We've got an order for the loading front of a double side polisher for 300 mm wafers, 12 machines a year. Dry wafers arrive in standard pods. An overhead hoist sets these down in two places, 505 mm apart, seats 900 mm above the floor, all to SEMI. The polisher behind runs 15 wafers at a time, three batches an hour. Polished wafers carry slurry, which ruins them if it dries, so none may be in the open for more than a minute. They leave 25 at a time with at least 20 mm of water over them, and one operator takes them to the cleaner across the hall. Nobody should have to pull harder than 200 N.

The polisher is fixed. Its two windows are 2,175 mm apart, centre to centre, with the dry one on the right. Wafers pass flat, 1,300 mm above the floor. They go in 300 mm behind the polisher's face and come out 150 mm behind it. The face stands 355 mm further forward on the dry side. We get 4.6 m of width between two aisles, doors shut, and the floor takes 3 tonnes including water. The dry side must be ISO class 3. These fabs have earthquakes, so it gets anchored. Anyone reaching in has to stop the robots. Power (230 V, 32 A), deionised water at 2.5 bar and dry air at 5 bar all come from above.

We're a small special-machine builder. Our coater's oven takes nothing bigger than 2.6 x 2.2 x 3.0 m, and at this volume I won't pay for hard moulds. Parts and labour should stay under 200,000 euros a machine. Can you work out a design?

# The design

Positions are in mm: x from the left wall, y back from the front, z up from the floor.

**What the polisher and the hoist fix**

1. Three batches of 15 an hour leave 80 s per wafer. The dry hand-over lies at x 2,925, y 1,915 and the wet one at x 750, y 2,120. The rear wall steps from y 1,970 to 1,615 to follow the polisher.

**Keeping slurry away from dry wafers**

2. Dry and wet work get separate robots, with a clear PVC partition between them. One arm midway between the hand-overs would need 1,088 of sideways reach and would carry drips over the pods.

3. Two fan filter units blow down on the dry side. Each gives 980 m³/h through 1.135 x 0.535 m, or 0.45 m/s. The air leaves through floor slots and door holes.

**From pod to polisher**

4. The dry robot is a folding arm on a 525 track. Standing still between the ports, it would meet each pod at atan(252/626) = 22°, and the blade must enter square. Belts at 1:2:1 keep the blade straight. It reaches 656 to the wafer's centre, and the pods need 626.

5. Its 320 lift covers every shelf, from 944 in the pod to 1,240 in the buffer. The buffer holds 15 wafers, one batch, ready before the polisher opens.

6. A six-axis loader takes each aligned wafer and finds the carrier with two cameras. Its hand-over needs 778 from shoulder to wrist. Links of 380 and 480 give 859 at the elbow's limit.

**From polisher to water**

7. The wet robot must take wafers flat and stand them upright, which also needs six axes. I use the same arm twice, so one set of patterns and joints serves both. This one gets lip seals on its first four joints; the last two, in the wrist, rely on their actuators' IP65.

8. It stands on a deck between the rear tanks and the front bays, with every tank centre 555 to 677 from its waist. The worst case is the front slot in the right bay, with the blade lifted clear of the rim: 690 out and 413 up, or 804 of the 859.

9. Turning each wafer upright at once would leave the rest of the batch waiting. So wafers first slide flat into two 15-slot cassettes over water. Together these hold two batches, 40 minutes of output. Fully lowered, the top wafer lies about 90 under water. The lift arm goes over the tank's rim, so no shaft needs a seal under water.

10. The blade is 3 mm titanium with 4 mm PEEK claws. That makes 7 mm in the 9.2 between stored wafers, 1.1 to spare on each side. In the mobile tank a stored wafer's top can lean by 1.2, so that tank is filled in order, with the blade on the empty side. Half a wafer's weight, 0.63 N, rests on the tip claw, 331 beyond the last screws. Counting only the 36 mm of metal beside the blade's holes, that bends it by 0.9; PEEK would bend by over 20. The blade's own sag adds to this, but is constant when level and is allowed for in teaching. The 12 mm grip cylinder would push 57 N at 5 bar, so its own regulator cuts that to about 12 N.

**Getting 25 wafers out by hand**

11. Wafers leave in a polypropylene tank that slides onto a trolley. Its slots are 1 wide, with mouths flared to 9 that catch a wafer 4 off line. The water is kept 25 over the wafers and spills at 44.

12. A powered transfer would add a drive to each bay, although an operator comes anyway. The full tank weighs about 600 N; at an assumed friction of 0.2 on polyethylene that is a 120 N pull. The gap between the running surfaces is 86, well under half the tank's 410 length, so the tank cannot tip into it.

13. One pedal lowers the stop pins by 45 and drops a pin 40 deep into the dock. While the tank lies over the stop pins they cannot rise, so the trolley stays locked.

**Body, weight and width**

14. A one-piece frame 3.5 m long won't enter the oven. Two welded frames do, the larger about 2.35 x 1.97 x 2.70 m. Five M8 screws join them at the rear post and beside the track, and the load port plate bridges the front.

15. The skin is 2 mm steel. At 3 mm, its roughly 27 m² would add 210 kg, over half of the weight margin. Ten feet spread the load. Four of them, with two front brackets, take eight M12 floor anchors.

16. The electrical cabinet, 360 deep, hangs on the right wall. Free-standing behind a 600 walkway, it would bring the width to over 4.7 m with the keyboard tray open.

17. Six linear axes share one type of 12 x 10 ball screw, rail and 100 W servo. Each gives 2π x 0.32 N·m / 10 mm, about 180 N after losses. Five of the six also share one slide.

**Making it, twelve a year**

- Frames: sawn steel tube, welded and coated whole. Threaded walls are thicker, up to 8 mm.
- Skin and cabinet: laser-cut and bent sheet, with bend reliefs at the corners.
- Arm castings: sand-cast A356, 24 of each a year, which suits patterns and not dies. They need 1.5° draft, walls mostly of 5 to 8 mm and machining stock on the seats.
- Ports, slides and dry arm: mostly milled aluminium, with pocket corners rounded for the cutter.
- Tanks: routed 10 mm polypropylene, hot-gas welded. Grooves 2 deep locate the plates.
- Trolley: welded stainless tube.
- Bought: 14 joint actuators, servos, screws, rails, fan filters, valves, pumps, castors, light curtain and switchgear.

**Order of assembly**

1. Weld, coat and join the frames; fit the front anchor brackets.
2. Fit the drip pan, partition and bays, setting guides and clamps against the mobile tank.
3. Bolt in the wet robot, then the receiving tanks, lifts and water loop.
4. Add the controller, valves, loader, aligner, buffer and dry robot. The robots come wired from the bench.
5. Fit the skin, windows, light curtain, doors and fan filters, then the load ports and cabinet.
6. Lay the main cables and hoses while the roof is off.
7. Close the roof, port covers and cabinet; fit the docks and trolley.

**Check against the brief**

- Pod seats 900 high, 505 apart: met. Their pins are drawn to SEMI E57; the hoist's clearances are still to be checked against E15.1.
- Polisher hand-overs: met on reach, 778 for the loader and about 745 for the wet robot, of 859. Paths are to be tested.
- 45 wafers an hour: to be tested. Pulling a tank out crosses the light curtain and stops the robots. Only one mobile tank is included, so the cassettes must bridge its absence.
- One minute in the open: to be tested. Wafers enter the cassettes above the 1,010 rim while the water stands near 977. The lift must dip after each wafer, and earlier ones surface briefly. A stop can also strand wafers in the air: the controller must empty the hand and lower the lifts before it frees a tank, and unplanned stops need a rinse, which isn't in the model yet.
- 20 mm of water: met at rest, 25. To be tested on the move, where sloshing can use up the 5 to spare. A steady push of 9.81 x 5 / 120, or 0.4 m/s², already does so at the end wafers, so the level must be set nearer the 44.
- 200 N pull: about 120 N, to be tested, as is rolling the full trolley.
- 4.6 m width: met, 4.15 m with the keyboard tray open.
- 3 tonnes: met on estimate, 2,500 kg plus 144 kg of water.
- Oven: met, 2.35 x 1.97 x 2.70 m in 2.6 x 2.2 x 3.0 m.
- ISO class 3: to be tested. The left port and the aligner lie between the two filters, so counting starts there. The two cover only about a third of the dry ceiling: the airflow must be worked out first, and filters added where it falls short.
- Anchoring: provided; strength is to be checked against each site's earthquake figure.
- Reaching in stops the robots: met on cover, stopping time to be tested. Doors and a light curtain cut the drives. Behind the clamps' fingers, a curtain for each bay would leave at least 185 open under its lowest beam and gaps about 50 wide beside its bars. So one curtain stands on the front face, before the clamps and tank guides, and spans both bays. The opening runs from 665 to 1,378 and the beams from 667 to 1,373, which leaves 2 below and 5 above; the bars stand at its side edges. A hand at 2 m/s covers the 200 or so from the beams to the wet robot's nearest work in 0.1 s. If the arm takes longer to stop, the controller must slow it over the bays. A test rod must also show that no bright face, such as the docked trolley's, carries the light round a hand.
- Supplies from above: met; the estimated 3 kW draws 13 A of the 32.
- No hard moulds: met, made parts are cut, bent, welded or sand-cast.
- 200,000 euros: not costed; parts and labour must be priced before release. The shared arm, the common screw axis, sand casting and the hand-pulled tank serve it.

Two more points and one hazard stay open. The loader has no lip seals, although it reaches into the polisher. Its castings have the steps for them, so they must be added unless the buyer can rule out splashes there. The loaded trolley is tall, with its centre of mass near 780. On castors under its own frame, half its track would be 182, and it would tip at about 13°, or sooner with the swivel castors pointing inward. So the castor bars are 580 long, which still fits the 600 between the bays, and the swivels stand 60 further out toward the push bar, as they trail under the tank when it is pulled. A notch between them leaves room for the foot on the pedal. As the swivels turn over, their brake pedals reach 365 out to the side and would catch the castors of a trolley in the other bay, which begin at 320, so only one trolley may be docked at a time. Turned inward, the swivels still stand 222 out to the side and 226 from the tank's middle toward the push bar, so the trolley tips at about 16°. Sloshing water can lower that, so it needs a level route, which the buyer has yet to confirm. That alone won't keep a 60 kg tank off the operator: before release a full trolley must be tilted sideways and toward the push bar to prove it, with the swivels turned inward. The supply hoses run up the outside of the wet rear wall, and their bends stand about 70 off it. That wall is drawn flush with the polisher's face, so we must ask the buyer whether it has a recess for them. If the polisher leaves no room there, the machine must stand 80 further forward; the loader then needs 846 of its 859 and the wet robot about 825.

design.py (build123d, millimetres) builds the pieces and their assembly, and ends with product, the parts list, where each made piece names the folder of its shop programs. Part 1 of 9:

FILE: design.py
"""Front end module (EFEM) of a double side polisher for 300 mm wafers: dry in from two pods, wet out in water tanks."""
import functools
import math

from build123d import *


def both(half, middle=0):
    return middle - half, middle + half


def row(count, pitch, middle=0):
    return [middle + (k - (count - 1) / 2) * pitch for k in range(count)]


WAFER_D, WAFER_T, SLOT_PITCH = 300, 0.775, 10  # SEMI M1 wafer, SEMI E1.9 slots
PITCH = {3: 0.5, 4: 0.7, 5: 0.8, 6: 1, 8: 1.25, 10: 1.5, 12: 1.75, 16: 2, 18: 1}  # ISO 261: coarse threads, and the sensors' fine one
CLEAR = {3: 3.4, 4: 4.5, 5: 5.5, 6: 6.6, 8: 9, 10: 11, 12: 13.5}  # ISO 273 medium
CAP_HEAD = {3: (5.5, 2.5), 4: (7, 3), 5: (8.5, 4), 6: (10, 5), 8: (13, 6), 10: (16, 8), 12: (18, 10)}  # ISO 4762: head, key
BUTTON_HEAD = {3: (5.7, 1.65, 2), 4: (7.6, 2.2, 2.5), 5: (9.5, 2.75, 3), 6: (10.5, 3.3, 4), 8: (14, 4.4, 5)}  # ISO 7380: head, height, key
PRESSED = {6: 6.024, 8: 8.028, 12: 12.034}  # ISO 286: shanks ground to s6, for holes reamed to H7
SCREW_LENGTHS = (5, 6, 8, 10, 12, 16, 20, 25, 30, 35, 40, 45, 50, 55, 60, 65, 70, 80, 90, 100)
WATER_BAR, PUMP_BAR, GRIP_BAR = 2.5, 0.5, -0.7
FITTING_TRAVEL = 4000  # how far a piece is carried in: from outside the machine

STEEL, SHEET_STEEL, STAINLESS, ACID_PROOF = "mild steel S235", "steel DC01", "stainless steel 304", "stainless steel 316"
ALU, SHEET_ALU, CAST_ALU = "aluminium 6061-T6", "aluminium 5052-H32", "aluminium A356"
IVORY, WARM_GREY, PALE_GREY, WHITE, LILAC = "#fbfbf4 paint", "#b9abab paint", "#e0dee3 paint", "white paint", "#d6cad9 paint"
BRUSHED, ANODISED, BLACK = "stainless steel", "aluminium", "black plastic"
PALE_BLUE, SKY_BLUE, TEAL = "#eaf6fc plastic", "#8fcfdb plastic", "#6fb2bb plastic"

# Enclosure: the wet section on the left and the shallower dry section on the right
WIDTH, SEAM_X, WET_DEPTH, DRY_DEPTH = 3530, 2350, 1970, 1615
SKIRT_Z, LOW_SEAM_Z, HIGH_SEAM_Z, ROOF_Z = 80, 480, 1670, 2780
SKIN_T, TRIM_T, PLATE_T, JAMB_T, DOOR_JAMB_T, PLINTH_T, PANE_T, SEAM_GAP, CORNER_RETURN = 2, 3, 4, 5, 6, 8, 5, 2, 30

# Frame of welded tube
TUBE, ROOF_TUBE, BASE_TUBE, TUBE_CORNER = 60, 40, 80, 1.5  # the outside radius, in walls
BASE_Z, SILL_Z, DECK_Z, HEADER_Z, CEILING_Z = 170, 660, 1000, 1445, 2430  # tops of the rails
FLOOR_T, DECK_T, PAN_T = 10, 12, 2
FLOOR_Z = BASE_Z + FLOOR_T
EDGE = SKIN_T + TUBE / 2  # from the outside to the middle of a post
JOINT_X = SEAM_X - SKIN_T  # where the two frames meet
PARTITION_X, PORT_POST_X, PAN_BEARER_X = 1390, (1930, 2958), (420, 860)
MULLION_Y, BAY_BACK_Y, MIDDLE_Y = 432, 752, 1150
WET_END_X, DRY_START_X, RIGHT_X = JOINT_X - TUBE / 2, JOINT_X + TUBE / 2, WIDTH - EDGE
WET_BACK_Y, DRY_BACK_Y = WET_DEPTH - EDGE, DRY_DEPTH - EDGE
INSIDE, RAIL_END = SKIN_T + TUBE, 2 * SKIN_T
WET_SPAN = PARTITION_X - TUBE / 2 - INSIDE
WET_MIDDLE_X = INSIDE + WET_SPAN / 2
RIGHT_RAIL_Z = (870, 1360, 1650)
ROOF_EDGE = SKIN_T + ROOF_TUBE / 2
WET_ROOF_X, DRY_ROOF_X = (ROOF_EDGE, 1325, JOINT_X - ROOF_TUBE / 2), (JOINT_X + ROOF_TUBE / 2, WIDTH - ROOF_EDGE)
ROOF_TIE_Y = (ROOF_EDGE, 1128, WET_DEPTH - ROOF_EDGE)
BASE_SECTION, POST_SECTION, ROOF_SECTION = (TUBE, BASE_TUBE), (TUBE, TUBE), (ROOF_TUBE, ROOF_TUBE)
JOINT_WALL = 8
FRAME_TUBES = {  # width, height, wall, length; a wall is as thick as the largest thread in it
    "Wet base rail": (*BASE_SECTION, 8, JOINT_X - RAIL_END), "Wet base cross": (*BASE_SECTION, 4, WET_DEPTH - 2 * INSIDE),
    "Dry base rail": (*BASE_SECTION, 8, WIDTH - JOINT_X - RAIL_END), "Dry base cross": (*BASE_SECTION, 4, DRY_DEPTH - 2 * INSIDE),
    "Wet joint cross": (*BASE_SECTION, JOINT_WALL, WET_DEPTH - 2 * INSIDE), "Dry joint cross": (*BASE_SECTION, JOINT_WALL, DRY_DEPTH - 2 * INSIDE),
    "Wet top rail": (*POST_SECTION, 3, JOINT_X - RAIL_END), "Wet top cross": (*POST_SECTION, 3, WET_DEPTH - 2 * INSIDE),
    "Dry top rail": (*POST_SECTION, 3, WIDTH - JOINT_X - RAIL_END), "Dry top cross": (*POST_SECTION, 3, DRY_DEPTH - 2 * INSIDE),
    **{f"{role} post": (*POST_SECTION, wall, CEILING_Z - TUBE - BASE_Z)
       for role, wall in {"Corner": 4, "Wall": 4, "Partition": 4, "Port": 5, "Wet joint": JOINT_WALL, "Dry joint": JOINT_WALL}.items()},
    "Deck post": (*POST_SECTION, 3, DECK_Z - BASE_Z), "Mullion": (*ROOF_SECTION, 3, CEILING_Z - TUBE - BASE_Z),
    **{f"{role} rail": (*POST_SECTION, wall, WET_SPAN) for role, wall in {"Sill": 5, "Shelf": 6, "Deck": 4, "Header": 4}.items()},
    "Bay side rail": (*POST_SECTION, 4, BAY_BACK_Y - EDGE - TUBE), "Right rail": (*POST_SECTION, 6, MIDDLE_Y - EDGE - TUBE),
    "Roof stub": (*ROOF_SECTION, 4, ROOF_Z - SKIN_T - ROOF_TUBE - CEILING_Z), "Roof tie": (*ROOF_SECTION, 3, WET_ROOF_X[1] - ROOF_EDGE - ROOF_TUBE),
    "Wet roof rail": (*ROOF_SECTION, 3, WET_DEPTH - 2 * RAIL_END), "Dry roof rail": (*ROOF_SECTION, 3, DRY_DEPTH - 2 * RAIL_END)}
WELD_VENT_D, WELD_VENT_X = 4, 100
FOOT_INSET, FOOT_PLATE_T = 90, 16
WET_FEET = [(FOOT_INSET, FOOT_INSET, 0), (FOOT_INSET, 1090, -90), (FOOT_INSET, WET_DEPTH - FOOT_INSET, 180), (1868, FOOT_INSET, 0),
            (1868, WET_DEPTH - FOOT_INSET, 180), (PARTITION_X + FOOT_INSET - EDGE, 1090, -90)]  # x, y, turn of the plate
DRY_FEET = [(2500, FOOT_INSET, 0), (WIDTH - FOOT_INSET, 400, 90), (2500, DRY_DEPTH - FOOT_INSET, 180), (WIDTH - FOOT_INSET, DRY_DEPTH - FOOT_INSET, 180)]
ANCHOR_X, ANCHOR_W, ANCHOR_T = (970, 3405), 110, 10
ANCHOR_CHEEK_TOP, ANCHOR_SCREW_Z = BASE_Z - BASE_TUBE - 2, 112

# Fields of the front: x from, x to, z from, z to
BAY_X = (422, 1022)
BAY_FIELD = (100, 1315, 665, 1378)
DOOR_X, DOOR_W, BORDER, DOOR_GAP = (1660, 3228), 450, 15, 2
DOOR_FIELDS = [(*both(DOOR_W / 2, x), 1040, 1960) for x in DOOR_X]
HATCH_FIELDS = [(*both(DOOR_W / 2, x), 185, 940) for x in DOOR_X]
PLINTH_FIELDS = [(92, 690, 195, 512), (754, 1352, 195, 512)]
REVEAL, PANEL_LAP, PANEL_FOLD = 12, 18, 14  # lift-off panels: margin in their field, lap at their ends, folded edge
DOCK_HALF, DOCK_W, DOCK_Z = 250, 95, (198, 298)  # dock brackets: outer face from the bay's middle, width, heights

# Fan filter units
FFU_W, FFU_L, FFU_H, FFU_RIM = 575, 1175, 300, 20
FFU_X, FFU_Y, WELL_GAP = (1645, 2908), 603, 5

# Walls, seen from outside: u runs to the right (-y on the left wall, -x on the rear walls), v up; a field is u from, u to, v from, v to
WALLS = {"front": Plane((0, 0, 0), (1, 0, 0), (0, -1, 0)), "left": Plane((0, 0, 0), (0, -1, 0), (-1, 0, 0)),
         "right": Plane((WIDTH, 0, 0), (0, 1, 0), (1, 0, 0)), "step": Plane((SEAM_X, 0, 0), (0, 1, 0), (1, 0, 0)),
         "wet rear": Plane((0, WET_DEPTH, 0), (-1, 0, 0), (0, 1, 0)), "dry rear": Plane((0, DRY_DEPTH, 0), (-1, 0, 0), (0, 1, 0)),
         "roof": Plane.XY.offset(ROOF_Z)}
TIERS = {"lower": (SKIRT_Z, LOW_SEAM_Z - SEAM_GAP), "middle": (LOW_SEAM_Z, HIGH_SEAM_Z - SEAM_GAP), "upper": (HIGH_SEAM_Z, ROOF_Z)}
WALL_SPANS = {"Wet front": ("front", 0, SEAM_X - SEAM_GAP), "Dry front": ("front", SEAM_X, WIDTH), "Left": ("left", -WET_DEPTH, -CORNER_RETURN - SEAM_GAP),
              "Right": ("right", CORNER_RETURN + SEAM_GAP, DRY_DEPTH)}
REAR_SEAM_Z = 1400
REAR_TIERS = {"lower": (SKIRT_Z, REAR_SEAM_Z - SEAM_GAP), "upper": (REAR_SEAM_Z, ROOF_Z)}
REAR_SPANS = {"Wet rear": ("wet rear", 3 - SEAM_X, -3), "Dry rear": ("dry rear", 3 - WIDTH, -SEAM_X - 3)}
SKINS = {**{f"{name} {tier} panel": (wall, (u0, u1, *heights)) for spans, tiers in ((REAR_SPANS, REAR_TIERS), (WALL_SPANS, TIERS))
            for name, (wall, u0, u1) in spans.items() for tier, heights in tiers.items()},
         "Step panel": ("step", (DRY_DEPTH + 1, WET_DEPTH, SKIRT_Z, ROOF_Z)),
         "Wet roof": ("roof", (3, SEAM_X - SEAM_GAP, 3, WET_DEPTH - 3)), "Dry roof": ("roof", (SEAM_X, WIDTH - 3, 3, DRY_DEPTH - 3))}
REAR_SCREW_Z, STUB_SCREW_Z = (215, 1350, 1450, 2320), 2710
PORT_FIELD = (1926, 2959, 50, 1420)
WINDOWS = {"Robot": ("front", (208, 1235, 1640, 2070)), "Port": ("front", (2080, 2805, 1640, 2070)), "Bay": ("left", (-442, -70, 662, 1272))}
BUTTON_Z, BUTTON_PITCH, BUTTON_HOLE, BUTTON_PLATE_T = 1510, 60, 22.3, 5  # IEC 60947-5-1 hole
BUTTON_PLATES = {"Bay button plate": (220, 100, 3), "Stop button plate": (104, 100, 1), "Port button plate": (176, 100, 2)}  # width, height, buttons
BUTTONS = [("Bay button plate", 210, ["Black button"] * 3), ("Stop button plate", 722, ["Stop button"]), ("Bay button plate", 1234, ["Black button"] * 3),
           ("Port button plate", 2838, ["Stop button", "Green button"])]
CONSOLE_FIELD, SCREEN_FIELD, NICHE_FIELD = (-1107, -513, 1045, 1766), (-1032, -588, 1446, 1684), (-1080, -540, 1088, 1333)
CONSOLE_T, NICHE_DEPTH, TRAY_L, TRAY_GAP, USB_SOCKETS = 3, 105, 236, 3, (115, 145)
STAY_D, STAY_TOP, STAY_FOOT = 2, (15, 105), (-77, 10)  # the ends of the tray's stays, from the niche's sill: inward, up
TOUCH_FIELD, TOUCH_Z, TOUCH_CUT, TOUCH_BUTTON_Z, TOUCH_BUTTON_PITCH = (-440, -70, 1351, 1729), 1566, (310, 221), 1405, 72
POLISHER_FIELDS = {"wet rear": (-1300, -200, 1050, 1750), "dry rear": (-3400, -2450, 1050, 1750)}  # openings toward the polisher
PULL_W, PULL_H, PULL_FLANGE = 95, 42, (112, 76)
PLINTH_PANELS = ("Left plinth panel", "Right plinth panel")
LIFT_OFF = {  # width, height, places of the pulls about the middle
    **dict.fromkeys(PLINTH_PANELS, (574, 293, [(-182, 52), (182, 52)])), "Hatch panel": (426, 731, [(-108, 205), (108, 205)]),
    "Valve panel": (306, 660, [(0, 205)]), "Drain panel": (630, 315, [(-186, 50), (186, 50)]),
    "Long roof lid": (355, 1040, [(0, -292)]), "Short roof lid": (355, 712, [(0, -130)]), "Slim roof lid": (130, 730, [(0, -110)]),
    "Wide roof lid": (250, 1040, [(0, 0)]), "Small roof lid": (150, 370, [(0, 58)]), "Cross roof lid": (595, 255, [(80, 0)]), "Side roof lid": (150, 1040, [(0, 0)])}
CROSS_PULLS = ("Slim roof lid", "Wide roof lid", "Small roof lid", "Cross roof lid", "Side roof lid")  # their pulls lie along y
CLEAR_PANELS = {"Clear hatch": (426, 731, [(-108, 205), (108, 205)]), "Tank hatch": (705, 1013, [(-188, 268), (188, 268)])}
LEFT_PANELS = [("Valve panel", -957, 521), ("Drain panel", -399, 355), ("Tank hatch", -1555, 824)]
ROOF_LIDS = [*[("Long roof lid", x, 567) for x in row(3, 424, 660)], *[("Short roof lid", x, 1526) for x in row(3, 424, 660)],
             ("Slim roof lid", 2228, 1535), ("Wide roof lid", 2148, 567), ("Cross roof lid", FFU_X[1], 1417),
             *[("Small roof lid", x, 1360) for x in both(452, 2918)], *[("Side roof lid", x, 567) for x in both(452, 2918)]]
ROOF_GLANDS, GLAND_D = [(x, 1872) for x in row(3, 345, 1655)], 40
HINGE_L, HINGE_RISE, HINGE_SCREWS, DOOR_HINGE_PITCH = 60, 4.5, 36, 358
DOOR_VENTS = (12, 5, 30, 12, 1145)  # columns, rows, pitch, diameter, height of the middle
TOWER_AT, TOWER_W, TOWER_DEPTH, TOWER_TIER, TOWER_CAP = (-183, 2452), 100, 52, 40, 34
TOWER_LAMPS = {"Blue lamp": "#35b6d0 plastic", "Green lamp": "#33ad35 plastic", "Yellow lamp": "#e8dc25 plastic", "Red lamp": "#dc1c20 plastic"}
UNION_X, UNION_PITCH, UNION_Z = 2328, 52, 2765

# Load ports: SEMI E15.1, E57 and E62
PORT_PITCH, PORT_W, POD_Z, DOCK_STROKE, RETREAT = 505, 470, 900, 70, 50
PORT_MIDDLE = (PORT_FIELD[0] + PORT_FIELD[1]) / 2
PORT_X = both(PORT_PITCH / 2, PORT_MIDDLE)
PORT_PLATE_T, BOARD_T, BOARD_TOP = 10, 20, 1395
BOARD_BACK = SKIN_T - PORT_PLATE_T
BOARD_FRONT = BOARD_BACK - BOARD_T
POD_FACE, POD_DOOR, POD_DOOR_Z, POD_DOOR_T = 166, (365, 307), 166.5, 22
GATE_Y, GATE_T, GATE_OPENING = -10, 20, (400, 338)
POD_Y = GATE_Y - POD_FACE
COUPLING_PINS, KEY_X, GATE_PINS, PIN_SHANK = ((-115, 80), (115, 80), (0, -120)), 129, ((70, 105), (-70, -105)), 8
TABLE_HALF, TABLE_FRONT, TABLE_CHAMFER, TABLE_Z, TABLE_FLOOR, TABLE_TOP = 193, -480, 18, 828, 836, 883
STAGE_T, CARRIER_HALF, STAGE_RAIL_X, STAGE_SCREW_X, LEDGE_X, LEDGE_TIE_Y = 10, 36, 70, 30, -102, 16
COVER_HALF, COVER_FRONT, COVER_CHAMFER, COVER_Z, COVER_T = 192, -360, 30, 62, 1.5
SHELF_HALF, SHELF_Z, SHELF_T, SLED_T, SLED_Y, SLED_SCREW_X = 165, 82, 30, 12, -200, 80
PORT_MAST_Z, PORT_THREAD_Z, MAST_BOLT_X = SHELF_Z + 30 + SLED_T, 330, 44
MAST_BOLT_Y, MAST_RIB_W, MAST_RIB_H, MAST_RIB_TOP, SHELF_WEB = SLED_Y - 14, 18, 36, 620, 12
DOOR_OVERTRAVEL = 2  # the sled can run on past the point where the doors touch, and so presses them together
COVER_FLANGE, PRESENCE_AT, CLAMP_BOLT_Y, KEY_TANG = (215, 234), (70, 58), 58, (4, 3)
PORT_BOARD, PORT_BOARD_AT, PORT_BOARD_T, PORT_BOARD_EDGE, PORT_BOARD_R = (130, 150), (-130, 470), 1.6, 5, 3
SERVICE_WINDOW, SERVICE_Z = (36, 46), 245
GUARD_REACH, GUARD_Z, GUARD_T, GUARD_BAR = 363, 823, 15, 20
GUARD_X = PORT_FIELD[1] - PORT_MIDDLE - TRIM_T - GUARD_T / 2

# Screw axes: x along the travel from the thread's start, z up from the bed
SCREW_HEIGHT, SCREW_LEAD, RAIL_OFFSET = 24, 10, 50
CARRIAGE_H, CARRIAGE_L, CARRIAGE_HOLES = 30, 92, (50, 32)  # profile rail 20, long carriage
SLIDE_T, SLIDE_BACK, SLIDE_FRONT, SLIDE_MIDDLE, SLIDE_HOLES, LUG_HALF = 16, 64, 48, -26, 72, 15
SLIDE_TOP, BRACKET_FACE, MOTOR_FACE, END_BLOCK_T = CARRIAGE_H + SLIDE_T, -12, -80, 12
SLIDE_HOME = SLIDE_BACK + BRACKET_FACE  # the slide's middle when it meets the motor bracket
LIFT_STROKE, GATE_STROKE, TRACK_STROKE, MAST_T = 320, 380, 525, 20
THREADS = {kind: SLIDE_HOME + stroke + SLIDE_FRONT for kind, stroke in (("Lift", LIFT_STROKE), ("Gate", GATE_STROKE), ("Track", TRACK_STROKE))}
RAILS = {**THREADS, "Short": 160, "Sled": 220}
RAIL_SCREWS, RAIL_MARGIN = {"Lift": 4, "Gate": 4, "Track": 6, "Short": 2, "Sled": 4}, 20
SERVO_BOLTS, STEPPER_BOLTS, STEPPER_LEAD, MAST_HALF, LUG_Z = 46, 31, 8, 53, 10
LOOPS = {"Mast": (10, 14, 58), "Track": (14, 19.2, 100)}  # each slide is fed by a rolling loop of corrugated conduit: bore, outside, radius
HOLDER_W, HOLDER_AXIS, HOLDER_FOOT, HOLDER_SCREW, WING_T, WING_EDGE = 20, 12, 3, 18, 2, 12
LOOP_H = {kind: HOLDER_AXIS + 2 * r + math.ceil(d / 2) for kind, (_, d, r) in LOOPS.items()}

# Six-axis robots: the wet robot on the deck and the polisher loader on a pedestal
ACTUATORS = {  # flange, its thickness and bolt circle, body, its length, output, its height and bolt circle, screws (number, thread at the flange, at the output), bore
    "Large": (147, 11, 132, 115, 118, 97, 25, 72, (4, 6, 8), 36), "Medium": (115, 9, 102, 90, 104, 76, 21, 57, (4, 5, 6), 29),
    "Small": (74, 7, 64, 54, 56, 45, 19, 34, (3, 3, 4), 14)}
ACTUATOR_RATINGS = {"Large": (32, 137, 333, 180, 400, 6100), "Medium": (25, 67, 157, 200, 250, 3200), "Small": (14, 7.8, 28, 300, 60, 1050)}  # size, N m, peak, deg/s, W, g
DOWELS, DOWEL_H = {"Large": (8, (0, 180)), "Medium": (6, (0, 180)), "Small": (4, (105, 225))}, 5  # diameter and angles of the two dowels in an output's bolt circle
TONGUE_H, TONGUE_TIE = 16, 11  # an actuator's strain relief: its height over the rear face, and the tie's place from the bore
WAIST_Z, SHOULDER_Z, UPPER_ARM, FOREARM, WRIST = 190, 470, 380, 480, 130
ROBOT_BASE_D, ROBOT_FLANGE_D, ROBOT_FLANGE_T, ROBOT_BOLTS, TURNTABLE_TOP, CAST_WALL = 220, 278, 16, 256, 270, 6
DRAFT, CAST_FILLET, CAST_BLEND, SEAL_STEP, SEAL_W, JOINT_GAP = 1.5, 3, 8, 4, 6, 2
LEAN = math.tan(math.radians(DRAFT))
SHOULDER_BACK, SHOULDER_FOOT_D, SHOULDER_BOLTS, SHOULDER_LAND, FOREARM_MOUTH = 108, 190, 166, 74, 85
SHOULDER_D, ELBOW_D, FOREARM_D, ARM_SIDE, ARM_DEPTH, ROLL_X, CHEEK_Y = 180, 140, 92, 75, 44, 150, 50
WET_ROBOT_AT, WET_ROBOT_POSE = (691, 900, DECK_Z + DECK_T), (-90, 0, 0, 86, 90, 0)
LOADER_AT, LOADER_POSE = (2500, 1270), (0, 0, -25, 0, 100, 0)
ROBOT_RANGES = ((-170, 170), (-80, 120), (-85, 65), (-170, 170), (-110, 110), (-180, 180))
HAND_START, HAND_END, HAND_HALF, BLADE_T, BLADE_HALF, BLADE_END, WET_WAFER_Z = 36, 200, 77, 3, 38, 535, 367
GRIP_STROKE, GRIP_SPARE = 10, 5  # the claw opens by the first; the second is left in the cylinder when it meets a wafer

# Dry robot, aligner and buffer
TRACK_Y, TRACK_BED_T, TRACK_SPARE, TRACK_CHAIN_Y = 450, 15, 10, 112
TRACK_Z = FLOOR_Z + TRACK_BED_T
DRY_MAST_Y, DRY_SCREW_X, DRY_THREAD_Z = 128, 18, 400
TURN_Z, REACH_Z, DRUM_TOP, DRUM_D = 681, 790, 820, 96
LINK_L, LINK_ANGLE, LINK_WIDE, LINK_NARROW, LINK_H, LINK_FLOOR, LINK_LID, LINK_STEP = 200, 105, 98, 62, 27, 6, 6, 38
LINK_Z, BELT_Z, BELT_W, BIG_TEETH, SMALL_TEETH, BELT_PITCH, TOOTH_DEPTH, TOOTH_W = 838, 10, 10, 80, 40, 3, 1.2, 2
DRY_HAND_L, DRY_BLADE_Z, FOIL_T = 270, 935, 0.5
POST_D, SPIGOT_H, UPPER_BEARING_Z, DUCT_D, DUCT_Z, RISER_X = 15, 3, 29, 2.5, 3, 56  # the grip vacuum runs in drilled ducts
GLAND_W, GLAND_DEPTH = 1.4, 0.75  # ISO 3601 groove for a cord of 1
POST_GLANDS = {"Inner": both(4, LINK_STEP + DUCT_Z), "Outer": (LINK_STEP + 3,)}
ALIGNER_FOOT_T, ALIGNER_MOTOR_Z, ALIGNER_SET_Z, ALIGNER_PORT_Z, ALIGNER_ROOM, CHUCK_STEM, CHUCK_Z = 10, 90, 105, 134, 38, 20, 179
PEDESTAL_TOP, PEDESTAL_TUBE, PEDESTAL_T = 940, 160, 12
ALIGNER_PLUG_ROOM = 44  # from the axis, on the side of the servo's plug
ALIGNER_AT, ALIGNER_H, BUFFER_AT, BUFFER_SLOTS, BUFFER_FIRST_Z, BUFFER_TOP = (1950, 900), 150, (1785, TRACK_Y), 15, 1100, 1300

# Bays: x from the middle of a bay
BAY_FLOOR_T, LINER_T, LINER_TOP, LINTEL_Y, LINTEL_Z = 5, 5, 1010, 160, 1266
BAY_FLOOR_Z = SILL_Z + BAY_FLOOR_T
GLIDE_Z, GLIDE_T, GLIDE_WEB, GLIDE_W, GLIDE_PITCH, GLIDE_HALF, GLIDE_Y = 762, 12, 4, 56, 135, 175, (20, 620)
GUIDE_X, GUIDE_T, GUIDE_LEAD, GUIDE_TOP, BACK_STOP_X, BACK_STOP_T, BACK_STOP_TOP = 191, 30, 5, 788, (90, 172), 8, 915
CLAMP_X, CLAMP_Y, CLAMP_Z, CLAMP_SWING, CLAMP_PAD_D, CLAMP_POST_TOP = 227, 128, 805, 150, 16, 920
CLAMP_POST_X = 257
CURTAIN_X, CURTAIN_Z, CURTAIN_L, CURTAIN_PLUG = (85, 1330), 615, 810, 175  # on the front face, at both ends of the bays' opening; the plug's height on the bar
CLAMP_PORTS, CLAMP_WAY_Y = 42, 190
TUB_W, TUB_L, TUB_H, TUB_TRAVEL, TANK_WALL, TUB_HANDLE = 380, 410, 468, 710, 10, (61, 67)  # the mobile tank
TUB_FRONT = GLIDE_Y[1] - TUB_L
TUB_OVERFLOW_Z, TUB_COCK_Z, COCK_D, LEVEL_SENSOR_AT = 392, 24, 16, (-135, LINTEL_Y + PLATE_T, 1355)  # the water is kept 25 over the wafers, and spills at 44
CLAMP_REACH = (TUB_FRONT - CLAMP_PAD_D / 2 - CLAMP_Y) / math.cos(math.radians(180 - CLAMP_SWING))
FILL_VALVE_Y = 615

# Receiving tanks and cassette lifts
TANK_X, TANK_Y, TANK_PITCH, TANK_SIDE, TANK_TOP, WEIR_Z, TANK_SHELF_T = 710, 1530, 460, 420, 1010, 985, 6
TANK_Z = SILL_Z + TANK_SHELF_T
TANK_THREAD_Z, LIFT_OFFSET, PLATFORM_Z, CASSETTE_TURN, LIFT_FOOT_T, LIFT_ARM_T, LIFT_ARM_Y = 440, 291, 720, 35, 10, 15, 22
CASSETTE_HALF, CASSETTE_FIRST, CASSETTE_H = 60, 15, 175  # heights over the platform
CASSETTE_SLOPE, CASSETTE_STOP, SPLASH_TOP = 2, (88, 100), 1310  # the shelves fall toward a stop behind the wafers; the end walls rise to screen the lifts

# Water loop under the tank shelf, x and y from the middle of the twin tank
PIPE_D, HEADER_D, PIPE_WALL, PIPE_BEND, PIPE_SOCKET, PIPE_Z, HEADER_LOW = 20, 32, 2, 65, 15, 560, 450
SUCTION_Y, FLOAT_Y, OVERFLOW_Y, OVERFLOW_Z, RETURN_Y, FLOAT_STUD = -110, 15, 140, 950, -305, 18
PUMP_X, PUMP_OUTLET, FILTER_Y, PORT_REACH, PAN_DRAIN_D, DRAIN_X = 110, (-40, 75), -140, 60, 32, -120
SPOUT_D, SPOUT_BEND, SPOUT_Y, SPOUT_Z = 12, 24, 578, 1290
FILL_VALVES = {"Left spout": ((250, 790, DECK_Z + DECK_T), BAY_X[0] - 120), "Right spout": ((PARTITION_X, FILL_VALVE_Y, DECK_Z), BAY_X[1] + 120)}  # valve, x of the outlet

# Trolley and docks: x and y from the trolley's middle
TROLLEY_W, TROLLEY_L, TROLLEY_TUBE, DOCK_GAP, DOCK_REACH = 445, 496, 30, 36, 115
CASTOR_H, CASTOR_D, CASTOR_TRAIL, CASTOR_X, CASTOR_Y, CASTOR_BAR_T = 138, 100, 35, 257, 212, 12
CASTOR_BAR_L, CASTOR_OUT, PEDAL_NOTCH = 580, 60, 220  # wider than the frame, and the swivels further out toward the push bar, against tipping
TROLLEY_LOW, TROLLEY_TOP, GUARD_TOP = CASTOR_H + CASTOR_BAR_T, 700, 900
BEARER_W, BEARER_H, BEARER_SCREWS = 60, 34, (149, 17, -114, -179)
BEARER_LIP, BEARER_PLAY = 24, 2  # height of the side guides, and the tank's play against each
DOCK_PIN_X, DOCK_PIN_D, DOCK_EYE_D, DOCK_LUG_W = 171, 16, 22, 32
PUSH_BAR_D, PUSH_BAR_WALL, PUSH_BAR_REACH, PUSH_BAR_Z, PUSH_BAR_BEND = 25, 1.5, 151, 837, 50
PEDAL_Z, PEDAL_STROKE, SLEEVE_TOP, SPRING_TOP, YOKE_Z, STOP_PIN_X, STOP_PIN_Y, STOP_PIN_TOP = 105, 45, 395, 324, 545, 145, 207, 800
PEDAL_T, PEDAL_HUB_D, PEDAL_SCREW_Z = 10, 26, 18
SLEEVE_D, SLEEVE_WALL, PEDAL_ROD_D, PEDAL_STEM_D, YOKE_ARM = 26.9, 3.2, 20, 11.9, (16, 12)  # the sleeve is pipe DN20
LATCH_Z, LATCH_SWING = 765, 50
TROLLEY_SECTION = (TROLLEY_TUBE, TROLLEY_TUBE, 2)
TROLLEY_TUBES = {"Trolley end rail": (*TROLLEY_SECTION, TROLLEY_W), "Trolley pedal rail": (*TROLLEY_SECTION, TROLLEY_W),
                 "Trolley side rail": (*TROLLEY_SECTION, TROLLEY_L - 2 * TROLLEY_TUBE), "Trolley post": (*TROLLEY_SECTION, TROLLEY_TOP - TROLLEY_LOW - 2 * TROLLEY_TUBE)}

# Cabinet and cable duct, as fields of the right wall
CABINET_FIELD, CABINET_DEPTH, CABINET_LIP = (100, 1120, 375, 1775), 360, 30
CABINET_SEAL_T, CABINET_SEAL_W, CABINET_SQUEEZE = 5, 12, 2
DUCT_FIELD, DUCT_DEPTH = (913, 1113, CABINET_FIELD[3], ROOF_Z), 130
GEAR_PLATE, GEAR_PLATE_RISE, DIN_RAIL_L, DIN_RAIL_U, VENT_SIDE, VENT_V = (900, 1100), 20, 720, -55, 125, 480
TRUNKING, TRUNKING_V, TRUNKING_U, DRIVES_V = (780, 60, 80), row(3, 280, -20), 365, 435
TRUNKING_SLOTS, TRUNKING_SLOT_W, TRUNKING_WALL = row(38, 20), 11, 2
RAIL_GEAR = {  # sold as, width, height, depth, grams
    "Isolator": ("side-operated isolator with residual current breaker, shaft and padlockable outside handle, 2 poles, 230 V 32 A", 72, 90, 110, 480),
    "Breaker bank": ("bank of 8 circuit breakers on a busbar, 230 V, 2 to 16 A", 144, 90, 70, 960),
    "Contactor": ("safety contactor 32 A, mirror contacts, coil 24 V", 45, 85, 107, 580),
    "Control supply": ("rail power supply 230 V to 24 V 20 A with fused outputs", 86, 125, 128, 1500),
    "Robot supply": ("rail power supply 230 V to 48 V 20 A with brake chopper", 110, 125, 150, 2400),
    "Controller": ("PLC with field bus master, 64 inputs and 48 outputs, 24 V 30 W", 330, 100, 75, 1400),
    "Safety relay": ("programmable safety relay, 28 inputs, 24 V 5 W", 135, 100, 120, 750),
    "Terminal row": ("row of 165 spring terminals with jumpers, a 13 A fuse for each 48 V feed, two pump relays and end stops", 720, 60, 40, 1300)}
GEAR_ROWS = {120: ("Robot supply", "Robot supply", "Control supply", "Contactor", "Contactor", "Breaker bank", "Isolator"),
             -160: ("Controller", "Safety relay"), -440: ("Terminal row",)}
ROBOT_CONTROL_FIELD, VALVE_BOX_FIELD, VACUUM_PUMP_AT = (422, 862, 1560, 1900), (365, 700, 1335, 1556), (3370, 290)
ISOLATOR_SHAFT_Z = 95  # over the gear plate

# Ways of the cables and hoses
TRUNK_Y, TRUNK_ENTRY_Z, PARTITION_WAY_Z, PORT_LANE_Y, CABINET_LANE_X = 670, 425, 550, 220, 3660
ATTIC_ENTRY, MAINS_ENTRY, ATTIC_LANE_Y, CEILING_DROPS = (WIDTH, 1040, 2490), (3600, 960, ROOF_Z), 1320, ((100, 110), (2020, 110))
NICHE_WAY_Y, NICHE_WAY, COLUMN_WAY_X, LUG_T = 680, 30, 20, 1
EARTH_SCREWS = {"Gear plate-1": (WIDTH + SKIN_T + GEAR_PLATE_RISE, 975, 570), "Dry floor-1": (3050, 800, FLOOR_Z), "Middle floor-1": (1750, 800, FLOOR_Z)}
WATER_ENTRY, AIR_ENTRY, DECK_WAYS, FFU_SOCKET_X, TOWER_LEAD = (900, WET_DEPTH, 550), (2150, WET_DEPTH, 260), ((100, 795), (250, 930)), 150, 114

# ---------------------------------------------------------------- features
X, Y, Z = Vector(1, 0, 0), Vector(0, 1, 0), Vector(0, 0, 1)
ADD, CUT = Mode.ADD, Mode.SUBTRACT
SIDES = (-1, 1)


def block(x0, x1, y0, y1, z0, z1, mode=ADD, r=0, along=Axis.Z):
    """A pad or pocket between six faces; r rounds its four edges that run along an axis."""
    (x0, x1), (y0, y1), (z0, z1) = sorted((x0, x1)), sorted((y0, y1)), sorted((z0, z1))
    pad = Solid.make_box(x1 - x0, y1 - y0, z1 - z0, Plane((x0, y0, z0)))
    add(pad.fillet(r, pad.edges().filter_by(along)) if r else pad, mode=mode)


def rod(d, starts, way, length, mode=ADD):
    """A round boss or bore from one point, or a pattern of them from a list of points."""
    starts = starts if isinstance(starts, list) else [starts]
    add([Solid.make_cylinder(d / 2, length, Plane(Vector(at), z_dir=way)) for at in starts], mode=mode)


def prism(outline, plane, start, end, mode=ADD, r=0):
    """An outline sketched on a plane and extruded between two heights over it."""
    with BuildSketch(plane.offset(start)) as section:
        Polygon(*outline, align=None)
        if r:
            fillet(section.vertices(), r)
    extrude(section.sketch, end - start, dir=plane.z_dir, mode=mode)


def turned(profile, mode=ADD, plane=Plane.XZ, rounds=()):
    """A profile of (radius, height) revolved about the plane's upright axis; rounds: (corner number, radius)."""
    with BuildSketch(plane) as section:
        Polygon(*profile, align=None)
        for k, r in rounds:
            fillet(section.vertices().sort_by_distance(profile[k])[0], r)
    revolve(section.sketch.faces(), Axis(plane.origin, plane.y_dir), mode=mode)


def link(d0, d1, length, plane, start, end, mode=ADD, taper=0):
    """Two circles a length apart along the plane's x, joined by their tangents and extruded."""
    sin = (d0 - d1) / 2 / length
    cos = math.sqrt(1 - sin * sin)
    a, b = (d0 / 2 * sin, d0 / 2 * cos), (length + d1 / 2 * sin, d1 / 2 * cos)
    with BuildSketch(plane.offset(start)) as section:
        with BuildLine():
            ThreePointArc(a, (-d0 / 2, 0), (a[0], -a[1]))
            Line((a[0], -a[1]), (b[0], -b[1]))
            ThreePointArc((b[0], -b[1]), (length + d1 / 2, 0), b)
            Line(b, a)
        make_face()
    extrude(section.sketch, end - start, dir=plane.z_dir, taper=taper, mode=mode)


def boss(d, start, way, length, mode=ADD):
    """A round boss or recess of a casting, which narrows by the draft."""
    add(Solid.make_cone(d / 2, d / 2 - LEAN * length, length, Plane(Vector(start), z_dir=way)), mode=mode)


def pipe(points, d, wall, bend):
    """A pipe bent through the corner points."""
    with BuildLine() as path:
        FilletPolyline(*points, radius=bend) if len(points) > 2 else Line(*points)
    with BuildSketch(Plane(points[0], z_dir=Vector(points[1]) - Vector(points[0]))) as section:
        Circle(d / 2)
        Circle(d / 2 - wall, mode=CUT)
    sweep(section.sketch, path.wire())


def folded(path, t, plane, start, end):
    """Sheet of thickness t that lies to the left of a path, bent with an inside radius of t."""
    path = [Vector(*point) for point in path]
    ways = [(b - a).normalized() for a, b in zip(path, path[1:])]
    lefts = [Z.cross(way) for way in ways]
    back = [point + (a + b) * (t / (1 + a.dot(b))) for point, a, b in zip(path, lefts[:1] + lefts, lefts + lefts[-1:])]
    with BuildSketch(plane.offset(start)) as section:
        Polygon(*[(point.X, point.Y) for point in path + back[::-1]], align=None)
        for k in range(1, len(path) - 1):
            outer, inner = (path[k], back[k]) if ways[k - 1].cross(ways[k]).Z > 0 else (back[k], path[k])
            fillet(section.vertices().sort_by_distance(inner)[0], t)
            fillet(section.vertices().sort_by_distance(outer)[0], 2 * t)
    extrude(section.sketch, end - start, dir=plane.z_dir)


def tray(length, width, height, t):
    """Sheet on z = 0 with four sides folded up, or down if the height is negative, and relieved corners."""
    for plane, across, along in ((Plane.XZ, length / 2, width / 2), (Plane.YZ, width / 2, length / 2)):
        path = [(-across, height), (-across, 0), (across, 0), (across, height)]
        folded(path if height > 0 else path[::-1], t, plane, 2 * t - along, along - 2 * t)


def square_tube(w, h, wall, length, closed=False):
    """Cold-formed tube along x; one that is welded shut at both ends has a vent."""
    with BuildSketch(Plane.YZ) as section:
        RectangleRounded(w, h, TUBE_CORNER * wall)
        RectangleRounded(w - 2 * wall, h - 2 * wall, (TUBE_CORNER - 1) * wall, mode=CUT)
    extrude(section.sketch, length)
    if closed:
        rod(WELD_VENT_D, (WELD_VENT_X, 0, -h / 2), Z, wall, CUT)


def grid(xs, ys, zs):
    """Every point of the given coordinates; each is a number or several."""
    xs, ys, zs = [v if hasattr(v, "__iter__") else (v,) for v in (xs, ys, zs)]
    return [(x, y, z) for x in xs for y in ys for z in zs]


def ring(d, count, z, start=45):
    """Points on a bolt circle about the z axis."""
    return [Vector(d / 2, 0, z).rotate(Axis.Z, start + 360 * k / count) for k in range(count)]


def seat(at, z=Z, x=None):
    """The place of a piece whose own z and x axes point these ways."""
    return Plane(Vector(at), x_dir=x or (X if abs(Vector(z).X) < 0.9 else Y), z_dir=z).location


def size_of(field):
    return field[1] - field[0], field[3] - field[2]


def middle_of(field, z=0):
    return (field[0] + field[1]) / 2, (field[2] + field[3]) / 2, z


def inset(field, across, up=None):
    up = across if up is None else up
    return field[0] + across, field[1] - across, field[2] + up, field[3] - up


# ---------------------------------------------------------------- parts list and hole table
PIECES, SHAPES, PLACES, HOLES = {}, {}, {}, {}
BODIES, JOINS, ORDER = {"frame": []}, [], []
JOINTS, STOPS, COUPLES, SPRINGS, STAYS, DRIVES, TOOLS, MATES, FLOWS = [], [], [], [], [], [], [], [], []


def drilled(name, blank):
    """The piece with the screw holes that the layout gives it: HOLES[name] lists (kind, d, mouth, way in, depth)."""
    with BuildPart() as piece:
        add(blank)
        if name in HOLES:
            add([Plane(at, z_dir=way) * (Pos(-d / 2, -d / 2) * Solid.make_box(d, d, depth) if kind == "terminal" else Solid.make_cylinder(d / 2, depth))
                 for kind, d, at, way, depth in HOLES[name]], mode=CUT)
            for kind, d, at, way, depth in HOLES[name]:
                if kind == "round socket":
                    rod(round(d / 2), at, way, depth)  # its contact insert
    return piece.part


def listed(entry, sizes=None):
    """Enters make_side_plate as "Side plate"; a function that takes a name makes a family, one piece for each of sizes."""
    def enter(build):
        own = build.__name__[5:].replace("_", " ").capitalize()

        @functools.wraps(build)
        def make(*name):
            return drilled(name[0] if name else own, build(*name))
        for name in sizes or [own]:
            PIECES[name] = {key: value(name) if callable(value) else value for key, value in entry.items()}
            SHAPES[name] = (make, name) if sizes else (make,)
        return make
    return enter


def made(material, finish, sizes=None, **more):
    return listed({"folder": lambda name: name.lower().replace(" ", "_"), "material": material, "finish": finish, **more}, sizes)


def bought(sold_as, material=None, finish=None, grams=None, sizes=None, **more):
    return listed({"bought": sold_as, **({"material": material, "finish": finish, "grams": grams} if material else {}), **more}, sizes)


def plain(vector):
    return tuple(round(v, 6) + 0.0 for v in vector)


def moved(place, point):
    return (place * Pos(Vector(point))).position


class Site:
    """Where pieces are fitted: a frame of coordinates, the body that they belong to, and the steps that put them there."""

    def __init__(self, place=Location(), body="frame", steps=ORDER, group=None):
        self.place, self.body, self.steps, self.group = place, body, steps, group

    def at(self, place):
        return Site(self.place * (place if isinstance(place, Location) else Pos(Vector(place))), self.body, self.steps, self.group)

    def on(self, body):
        return Site(self.place, body, self.steps, self.group)

    def point(self, at):
        return plain(moved(self.place, at))

    def way(self, way):
        return plain(moved(self.place, way) - self.place.position)

    def copy(self, piece, at=(0, 0, 0)):
        PLACES.setdefault(piece, []).append(self.at(at).place)
        name = f"{piece}-{len(PLACES[piece])}"
        BODIES.setdefault(self.body, []).append(name)
        return name

    def step(self, copies, way, travel=FITTING_TRAVEL):
        """They come from one way, or along a list of moves given from their place outward."""
        how = {"path": [self.way(move) for move in way]} if isinstance(way, list) else {"from": self.way(way), "travel": travel}
        self.steps.append({"put": list(copies), **how})

    def put(self, piece, at=(0, 0, 0), way=Z, **joins):
        """Fits one copy; weld=, press= and so on name what it is joined to."""
        name = self.copy(piece, at)
        self.step([name], way)
        for kind, others in joins.items():
            JOINS.extend([name, other, kind] for other in ([others] if isinstance(others, str) else others))
        return name

    def set_screw(self, d, length, at, way, into, depth, sunk=0):
        """A set screw or threaded plug in a hole that is tapped to a depth from a point."""
        piece = f"Set screw M{d}x{length}"
        PIECES[piece], SHAPES[piece] = {"bought": f"ISO4026 M{d}x{length}", "material": STAINLESS, "finish": BRUSHED}, (make_set_screw, d, length)
        self.hole(into, "tapped", d, at, way, depth)
        return self.put(piece, seat(Vector(at) + way * sunk, -way), -way)

    def o_ring(self, bore, at):
        """An O-ring with a cord of 1, about the site's z."""
        piece = f"O ring {bore}x1"
        PIECES[piece], SHAPES[piece] = {"bought": f"ORING {bore}x1", "material": "rubber FKM", "finish": "black rubber"}, (make_o_ring, bore)
        return self.put(piece, at)

    def screw_in(self, piece, at, way, into, depth):
        """A bought fitting or sensor with a thread of its own, which points to its -z."""
        self.hole(into, "tapped", PIECES[piece]["threads"][0]["d"], at, way, depth)
        return self.put(piece, seat(at, -way), -way)

    def aside(self, group):
        """A sub-assembly that is built on the bench."""
        return Site(self.place, self.body, [], group)

    def bring(self, bench, way):
        self.steps.append({"group": bench.group, "steps": bench.steps})
        self.step(["@" + bench.group], way)

    def hole(self, copy, kind, d, at, way, depth):
        piece, _, number = copy.rpartition("-")
        if piece in ("Washer", "Clinch nut"):  # these come with their holes
            return
        own = Site(PLACES[piece][int(number) - 1].inverse() * self.place)
        hole = (kind, d, tuple(round(v, 3) + 0.0 for v in own.point(at)), own.way(way), depth)
        if hole not in HOLES.setdefault(piece, []):
            HOLES[piece].append(hole)
            if kind == "tapped" and "bought" in PIECES[piece]:
                PIECES[piece].setdefault("threads", []).append({"male": False, "d": d, "pitch": PITCH[d], "from": hole[2], "to": own.point(Vector(at) + way * depth)})

    def bolt(self, d, points, way, layers, into, bite=None, sunk=0, head="Cap", then=(), wall=math.inf):
        """Screws M d that enter at the points, pass the layers {copy: thickness} and bite into a tapped copy; sunk: counterbore depth; then: the rest of their way in; wall: where the thread ends.
        On all that moves or shakes (robots, slides, pumps, doors, trolley) they are set with medium thread locker."""
        grip = sum(layers.values())
        length = max(v for v in SCREW_LENGTHS if v <= grip - sunk + (bite or 2 * d))
        piece = f"{head} screw M{d}x{length}"
        PIECES[piece] = {"bought": f"{'ISO4762' if head == 'Cap' else 'ISO7380'} M{d}x{length}", "material": STAINLESS, "finish": BRUSHED}
        SHAPES[piece] = (make_cap_screw if head == "Cap" else make_button_screw, d, length)
        screws = []
        for at in map(Vector, points):
            screws.append(self.copy(piece, seat(at + way * sunk, -way)))
            if sunk > 0:
                self.hole(next(iter(layers)), "counterbore", CAP_HEAD[d][0] + 1, at, way, sunk)
            for copy, thickness in layers.items():
                self.hole(copy, "clear", CLEAR[d], at, way, thickness)
                at += way * thickness
            self.hole(into, "tapped", d, at, way, min(wall, round(length + sunk - grip + 2 * PITCH[d], 2)))
        self.step(screws, [-way * (length + sunk + 2), *then] if then else -way, length + sunk + 2)
        return screws

    def screw(self, d, points, way, layers, into, bite=6, then=()):
        """The same with button heads, as covers have them."""
        return self.bolt(d, points, way, layers, into, bite, head="Button", then=then)

    def joint(self, name, kind, at, axis, span=None, **more):
        """A joint on this body; gives the site of the body that it moves, which has the joint's name."""
        JOINTS.append({"name": name, "type": kind, "on": self.body, "moves": name, "at": self.point(at), "axis": self.way(axis), **({"range": list(span)} if span else {}), **more})
        return self.on(name)

    def unit(self, fixed, moving, body, at=(0, 0, 0), way=Z, shift=(0, 0, 0)):
        """A bought unit of two parts, the second on another body."""
        pair = [self.copy(fixed, at), self.on(body).at(at).copy(moving, shift)]
        self.step(pair, way)
        return pair


def drive(joint, by, rated, peak, speed, brake=False):
    DRIVES.append({"joint": joint, "by": by, "rated": rated, "peak": peak, "speed": speed, "brake": brake})


def stop(joint, at, *between):
    STOPS.append({"joint": joint, "at": at, "between": list(between)})


def placed(piece, shape):
    return [place * shape for place in PLACES[piece]]


# ---------------------------------------------------------------- screws and wafers
def make_cap_screw(d, length):
    head, key = CAP_HEAD[d]
    with BuildPart() as screw:
        turned([(0, -length), (d / 2, -length), (d / 2, 0), (head / 2, 0), (head / 2, d), (0, d)])
        with BuildSketch(Plane.XY.offset(d)):
            RegularPolygon(key / 2, 6, major_radius=False)
        extrude(amount=-0.55 * d, mode=CUT)
    return screw.part


def make_button_screw(d, length):
    head, height, key = BUTTON_HEAD[d]
    with BuildPart() as screw:
        turned([(0, -length), (d / 2, -length), (d / 2, 0), (head / 2, 0), (0.46 * head, 0.4 * height), (0.25 * head, height), (0, height)])
        with BuildSketch(Plane.XY.offset(height)):
            RegularPolygon(key / 2, 6, major_radius=False)
        extrude(amount=-0.6 * height, mode=CUT)
    return screw.part


def make_set_screw(d, length):
    with BuildPart() as screw:
        turned([(0, -length), (0.38 * d, -length), (d / 2, 0.12 * d - length), (d / 2, 0), (0, 0)])
        with BuildSketch():
            RegularPolygon(d / 4, 6, major_radius=False)
        extrude(amount=-d / 2, mode=CUT)
    return screw.part


def make_o_ring(bore):
    with BuildPart() as p:
        Torus((bore + 1) / 2, 0.5)
    return p.part


@bought("ISO7089 M6")
def make_washer():
    with BuildPart() as p:
        rod(12, (0, 0, 0), Z, 1.6)
        Hole(3.2)
    return p.part


CLINCH_HOLE, DOWEL_PIN = 8.7, (4, 12)


@bought("ISO2338 {}x{}".format(*DOWEL_PIN))
def make_dowel_pin():
    with BuildPart() as p:
        rod(DOWEL_PIN[0], (0, 0, 0), Z, DOWEL_PIN[1])
    return p.part


@bought("CLINCH M6")
def make_clinch_nut():
    with BuildPart() as p:
        turned([(3, -0.9), (CLINCH_HOLE / 2, -0.9), (CLINCH_HOLE / 2, 0), (5.5, 0), (5.5, 4), (3, 4)])
    return p.part


def stud(d, length):
    return [{"male": True, "d": d, "pitch": PITCH[d], "from": [0, 0, 0], "to": [0, 0, -length]}]


@bought("push-in fitting M5 for 4 mm tube, air and vacuum", "brass", "chrome", 4, threads=stud(5, 4))
def make_vacuum_fitting():
    with BuildPart() as p:
        turned([(1.25, -4), (2.5, -4), (2.5, 0), (5, 0), (5, 14), (3, 14), (3, 16), (4.5, 16), (4.5, 17), (2, 17), (2, 2), (1.25, 2)])
    return p.part


@bought("silicon wafer 300 x 0.775", "silicon", "#e4e6ec plastic", 128, prop=True)
def make_wafer():
    with BuildPart() as p:
        rod(WAFER_D, (0, 0, 0), Z, WAFER_T)
        prism([(0, WAFER_D / 2 - 1), (2, WAFER_D / 2 + 1), (-2, WAFER_D / 2 + 1)], Plane.XY, 0, WAFER_T, CUT)  # SEMI M1 notch
    return p.part


# ---------------------------------------------------------------- frame
def panel_opening(field):
    """The opening under a lift-off panel, which laps it at its ends and whose folded long edges enter it."""
    w, h = size_of(field)
    return inset(field, PANEL_LAP, -1) if w > h else inset(field, -1, PANEL_LAP)


@made(STEEL, IVORY, FRAME_TUBES)
def make_frame_tube(name):
    """The open ends of the base rails take the lifting bars."""
    with BuildPart() as p:
        square_tube(*FRAME_TUBES[name], closed=not name.endswith(("base rail", "top rail", "roof rail")))
    return p.part


@made(STEEL, WARM_GREY)
def make_door_jamb():
    half = DOOR_W / 2
    with BuildPart() as p:
        block(*both(half + BORDER), BASE_Z, DOOR_FIELDS[0][3] + 40, 0, DOOR_JAMB_T)
        block(*inset((-half, half, *DOOR_FIELDS[0][2:]), BORDER), 0, DOOR_JAMB_T, CUT, r=3)
        block(*panel_opening(inset((-half, half, *HATCH_FIELDS[0][2:]), REVEAL)), 0, DOOR_JAMB_T, CUT, r=3)
    return p.part


@made(STEEL, WARM_GREY)
def make_plinth_jamb():
    with BuildPart() as p:
        block(INSIDE, INSIDE + WET_SPAN, BASE_Z - 0.6, SILL_Z - TUBE, 0, PLINTH_T)  # it stands on the base rail's round corner
        for field in PLINTH_FIELDS:
            block(*panel_opening(inset(field, REVEAL)), 0, PLINTH_T, CUT, r=4)
        for x in BAY_X:
            for side in SIDES:  # tabs for the dock brackets
                block(x + side * DOCK_HALF, x + side * (DOCK_HALF - DOCK_W), BASE_Z, DOCK_Z[1], 0, PLINTH_T)
    return p.part


JAMBS = {"Console jamb": ("left", (TUBE / 2 - MIDDLE_Y, -INSIDE, BASE_Z, 1780)), "Tank jamb": ("left", (INSIDE - WET_DEPTH, -MIDDLE_Y - TUBE / 2, 300, 1350)),
         "Button jamb": ("front", (INSIDE, INSIDE + WET_SPAN, HEADER_Z, 1555))}


@made(STEEL, IVORY, JAMBS)
def make_jamb(name):
    """Backs the skin round its openings, and takes the screws of what covers them."""
    wall, field = JAMBS[name]
    with BuildPart() as p:
        block(*field, 0, JAMB_T)
        for opening in OPENINGS[wall]:
            block(*opening, 0, JAMB_T, CUT)
        if name == "Console jamb":  # it goes round the deck post and the window's pane
            block(*both(TUBE / 2, -BAY_BACK_Y), BASE_Z, DECK_Z, 0, JAMB_T, CUT)
            block(*inset(WINDOWS["Bay"][1], -10, -60), 0, JAMB_T, CUT)
    return p.part

@made(STEEL, IVORY)
def make_foot_plate():
    with BuildPart() as p:
        block(-25, 25, 10 - FOOT_INSET, 30, 0, FOOT_PLATE_T, r=4)
    return p.part


FEET = {"Levelling foot": ("", 480), "Anchor foot": (" with a lug for an M12 floor anchor", 690)}


@bought(lambda name: "rigid stainless levelling foot M16 x 100 with lock nut, base 60" + FEET[name][0], STAINLESS, BRUSHED, lambda name: FEET[name][1], FEET,
        threads=[{"male": True, "d": 16, "pitch": 2, "from": [0, 0, 35], "to": [0, 0, 135]}])
def make_levelling_foot(name):
    with BuildPart() as p:
        turned([(0, 0), (30, 0), (30, 5), (15, 18), (8, 26), (8, 135), (0, 135)])
        with BuildSketch(Plane.XY.offset(26), Plane.XY.offset(BASE_Z - BASE_TUBE - FOOT_PLATE_T - 8)):
            RegularPolygon(12, 6, major_radius=False)
        extrude(amount=8)
        if name == "Anchor foot":  # holds the rear down
            block(-25, 25, 0, 75, 0, 10, r=10)
            rod(14, (0, 55, 0), Z, 10, CUT)
    return p.part


@made(STAINLESS, LILAC)
def make_anchor_bracket():
    """Earthquake anchor, cut from a channel: its web is bolted behind the base rail, its cheeks reach forward under it."""
    half = ANCHOR_W / 2
    with BuildPart() as p:
        block(-half, half, 0, ANCHOR_T, 0, 150)
        for x in both(half - ANCHOR_T / 2):
            block(*both(ANCHOR_T / 2, x), -TUBE, 0, 0, ANCHOR_CHEEK_TOP - ANCHOR_T)
    return p.part


@made(STAINLESS, BRUSHED)
def make_anchor_plate():
    with BuildPart() as p:
        block(*both(ANCHOR_W / 2 + 12), -TUBE - 8, 15, 0, ANCHOR_T, r=3)
        rod(14, grid(both(25), -TUBE / 2, 0), Z, ANCHOR_T, CUT)  # for M12 floor anchors
    return p.part


FLOORS = {"Middle floor": (PARTITION_X + TUBE / 2 - 20, JOINT_X - 20, INSIDE + 2, WET_DEPTH - INSIDE - 2),
          "Dry floor": (JOINT_X + 20, RIGHT_X - 10, INSIDE + 2, DRY_DEPTH - INSIDE - 2)}


@made(STEEL, IVORY, FLOORS)
def make_floor(name):
    """Base plate of the robots, with slots through which the clean air leaves."""
    (w, d), (x, y, _) = size_of(FLOORS[name]), middle_of(FLOORS[name])
    with BuildPart() as p:
        with BuildSketch():
            Rectangle(w, d)
            with Locations(*grid(0, both(d / 2 - 65), 0)), GridLocations(50, 0, 15, 1):
                SlotOverall(90, 24, rotation=90, mode=CUT)
            with Locations((-x, -y)), Locations((WET_END_X, DRY_BACK_Y), (PARTITION_X, BAY_BACK_Y), (PARTITION_X, MIDDLE_Y), (RIGHT_X, MIDDLE_Y)):
                Rectangle(TUBE + 16, TUBE + 16, mode=CUT)
        extrude(amount=FLOOR_T)
    return p.part


@made(STEEL, IVORY)
def make_robot_deck():
    with BuildPart() as p:
        block(*both(WET_SPAN / 2 - 2), BAY_BACK_Y - TUBE / 2, MIDDLE_Y + TUBE / 2, 0, DECK_T, r=4)
        rod(60, (WET_ROBOT_AT[0] - WET_MIDDLE_X, WET_ROBOT_AT[1], 0), Z, DECK_T, CUT)  # cables
        rod(20, [(x - WET_MIDDLE_X, y, 0) for x, y in DECK_WAYS], Z, DECK_T, CUT)  # the left fill valve's hoses
    return p.part


@made(STAINLESS, BRUSHED)
def make_drip_pan():  # its corners are welded shut
    with BuildPart() as p:
        tray(WET_SPAN - 12, WET_DEPTH - 2 * INSIDE - 60, 30, PAN_T)
        rod(PAN_DRAIN_D - 2 * PAN_T, (TANK_X - WET_MIDDLE_X, TANK_Y + OVERFLOW_Y - WET_DEPTH / 2, 0), Z, PAN_T, CUT)
    return p.part


CEILINGS = {"Wet ceiling": (WET_ROOF_X, WET_DEPTH, FFU_X[0]), "Dry ceiling": (DRY_ROOF_X, DRY_DEPTH, FFU_X[1])}
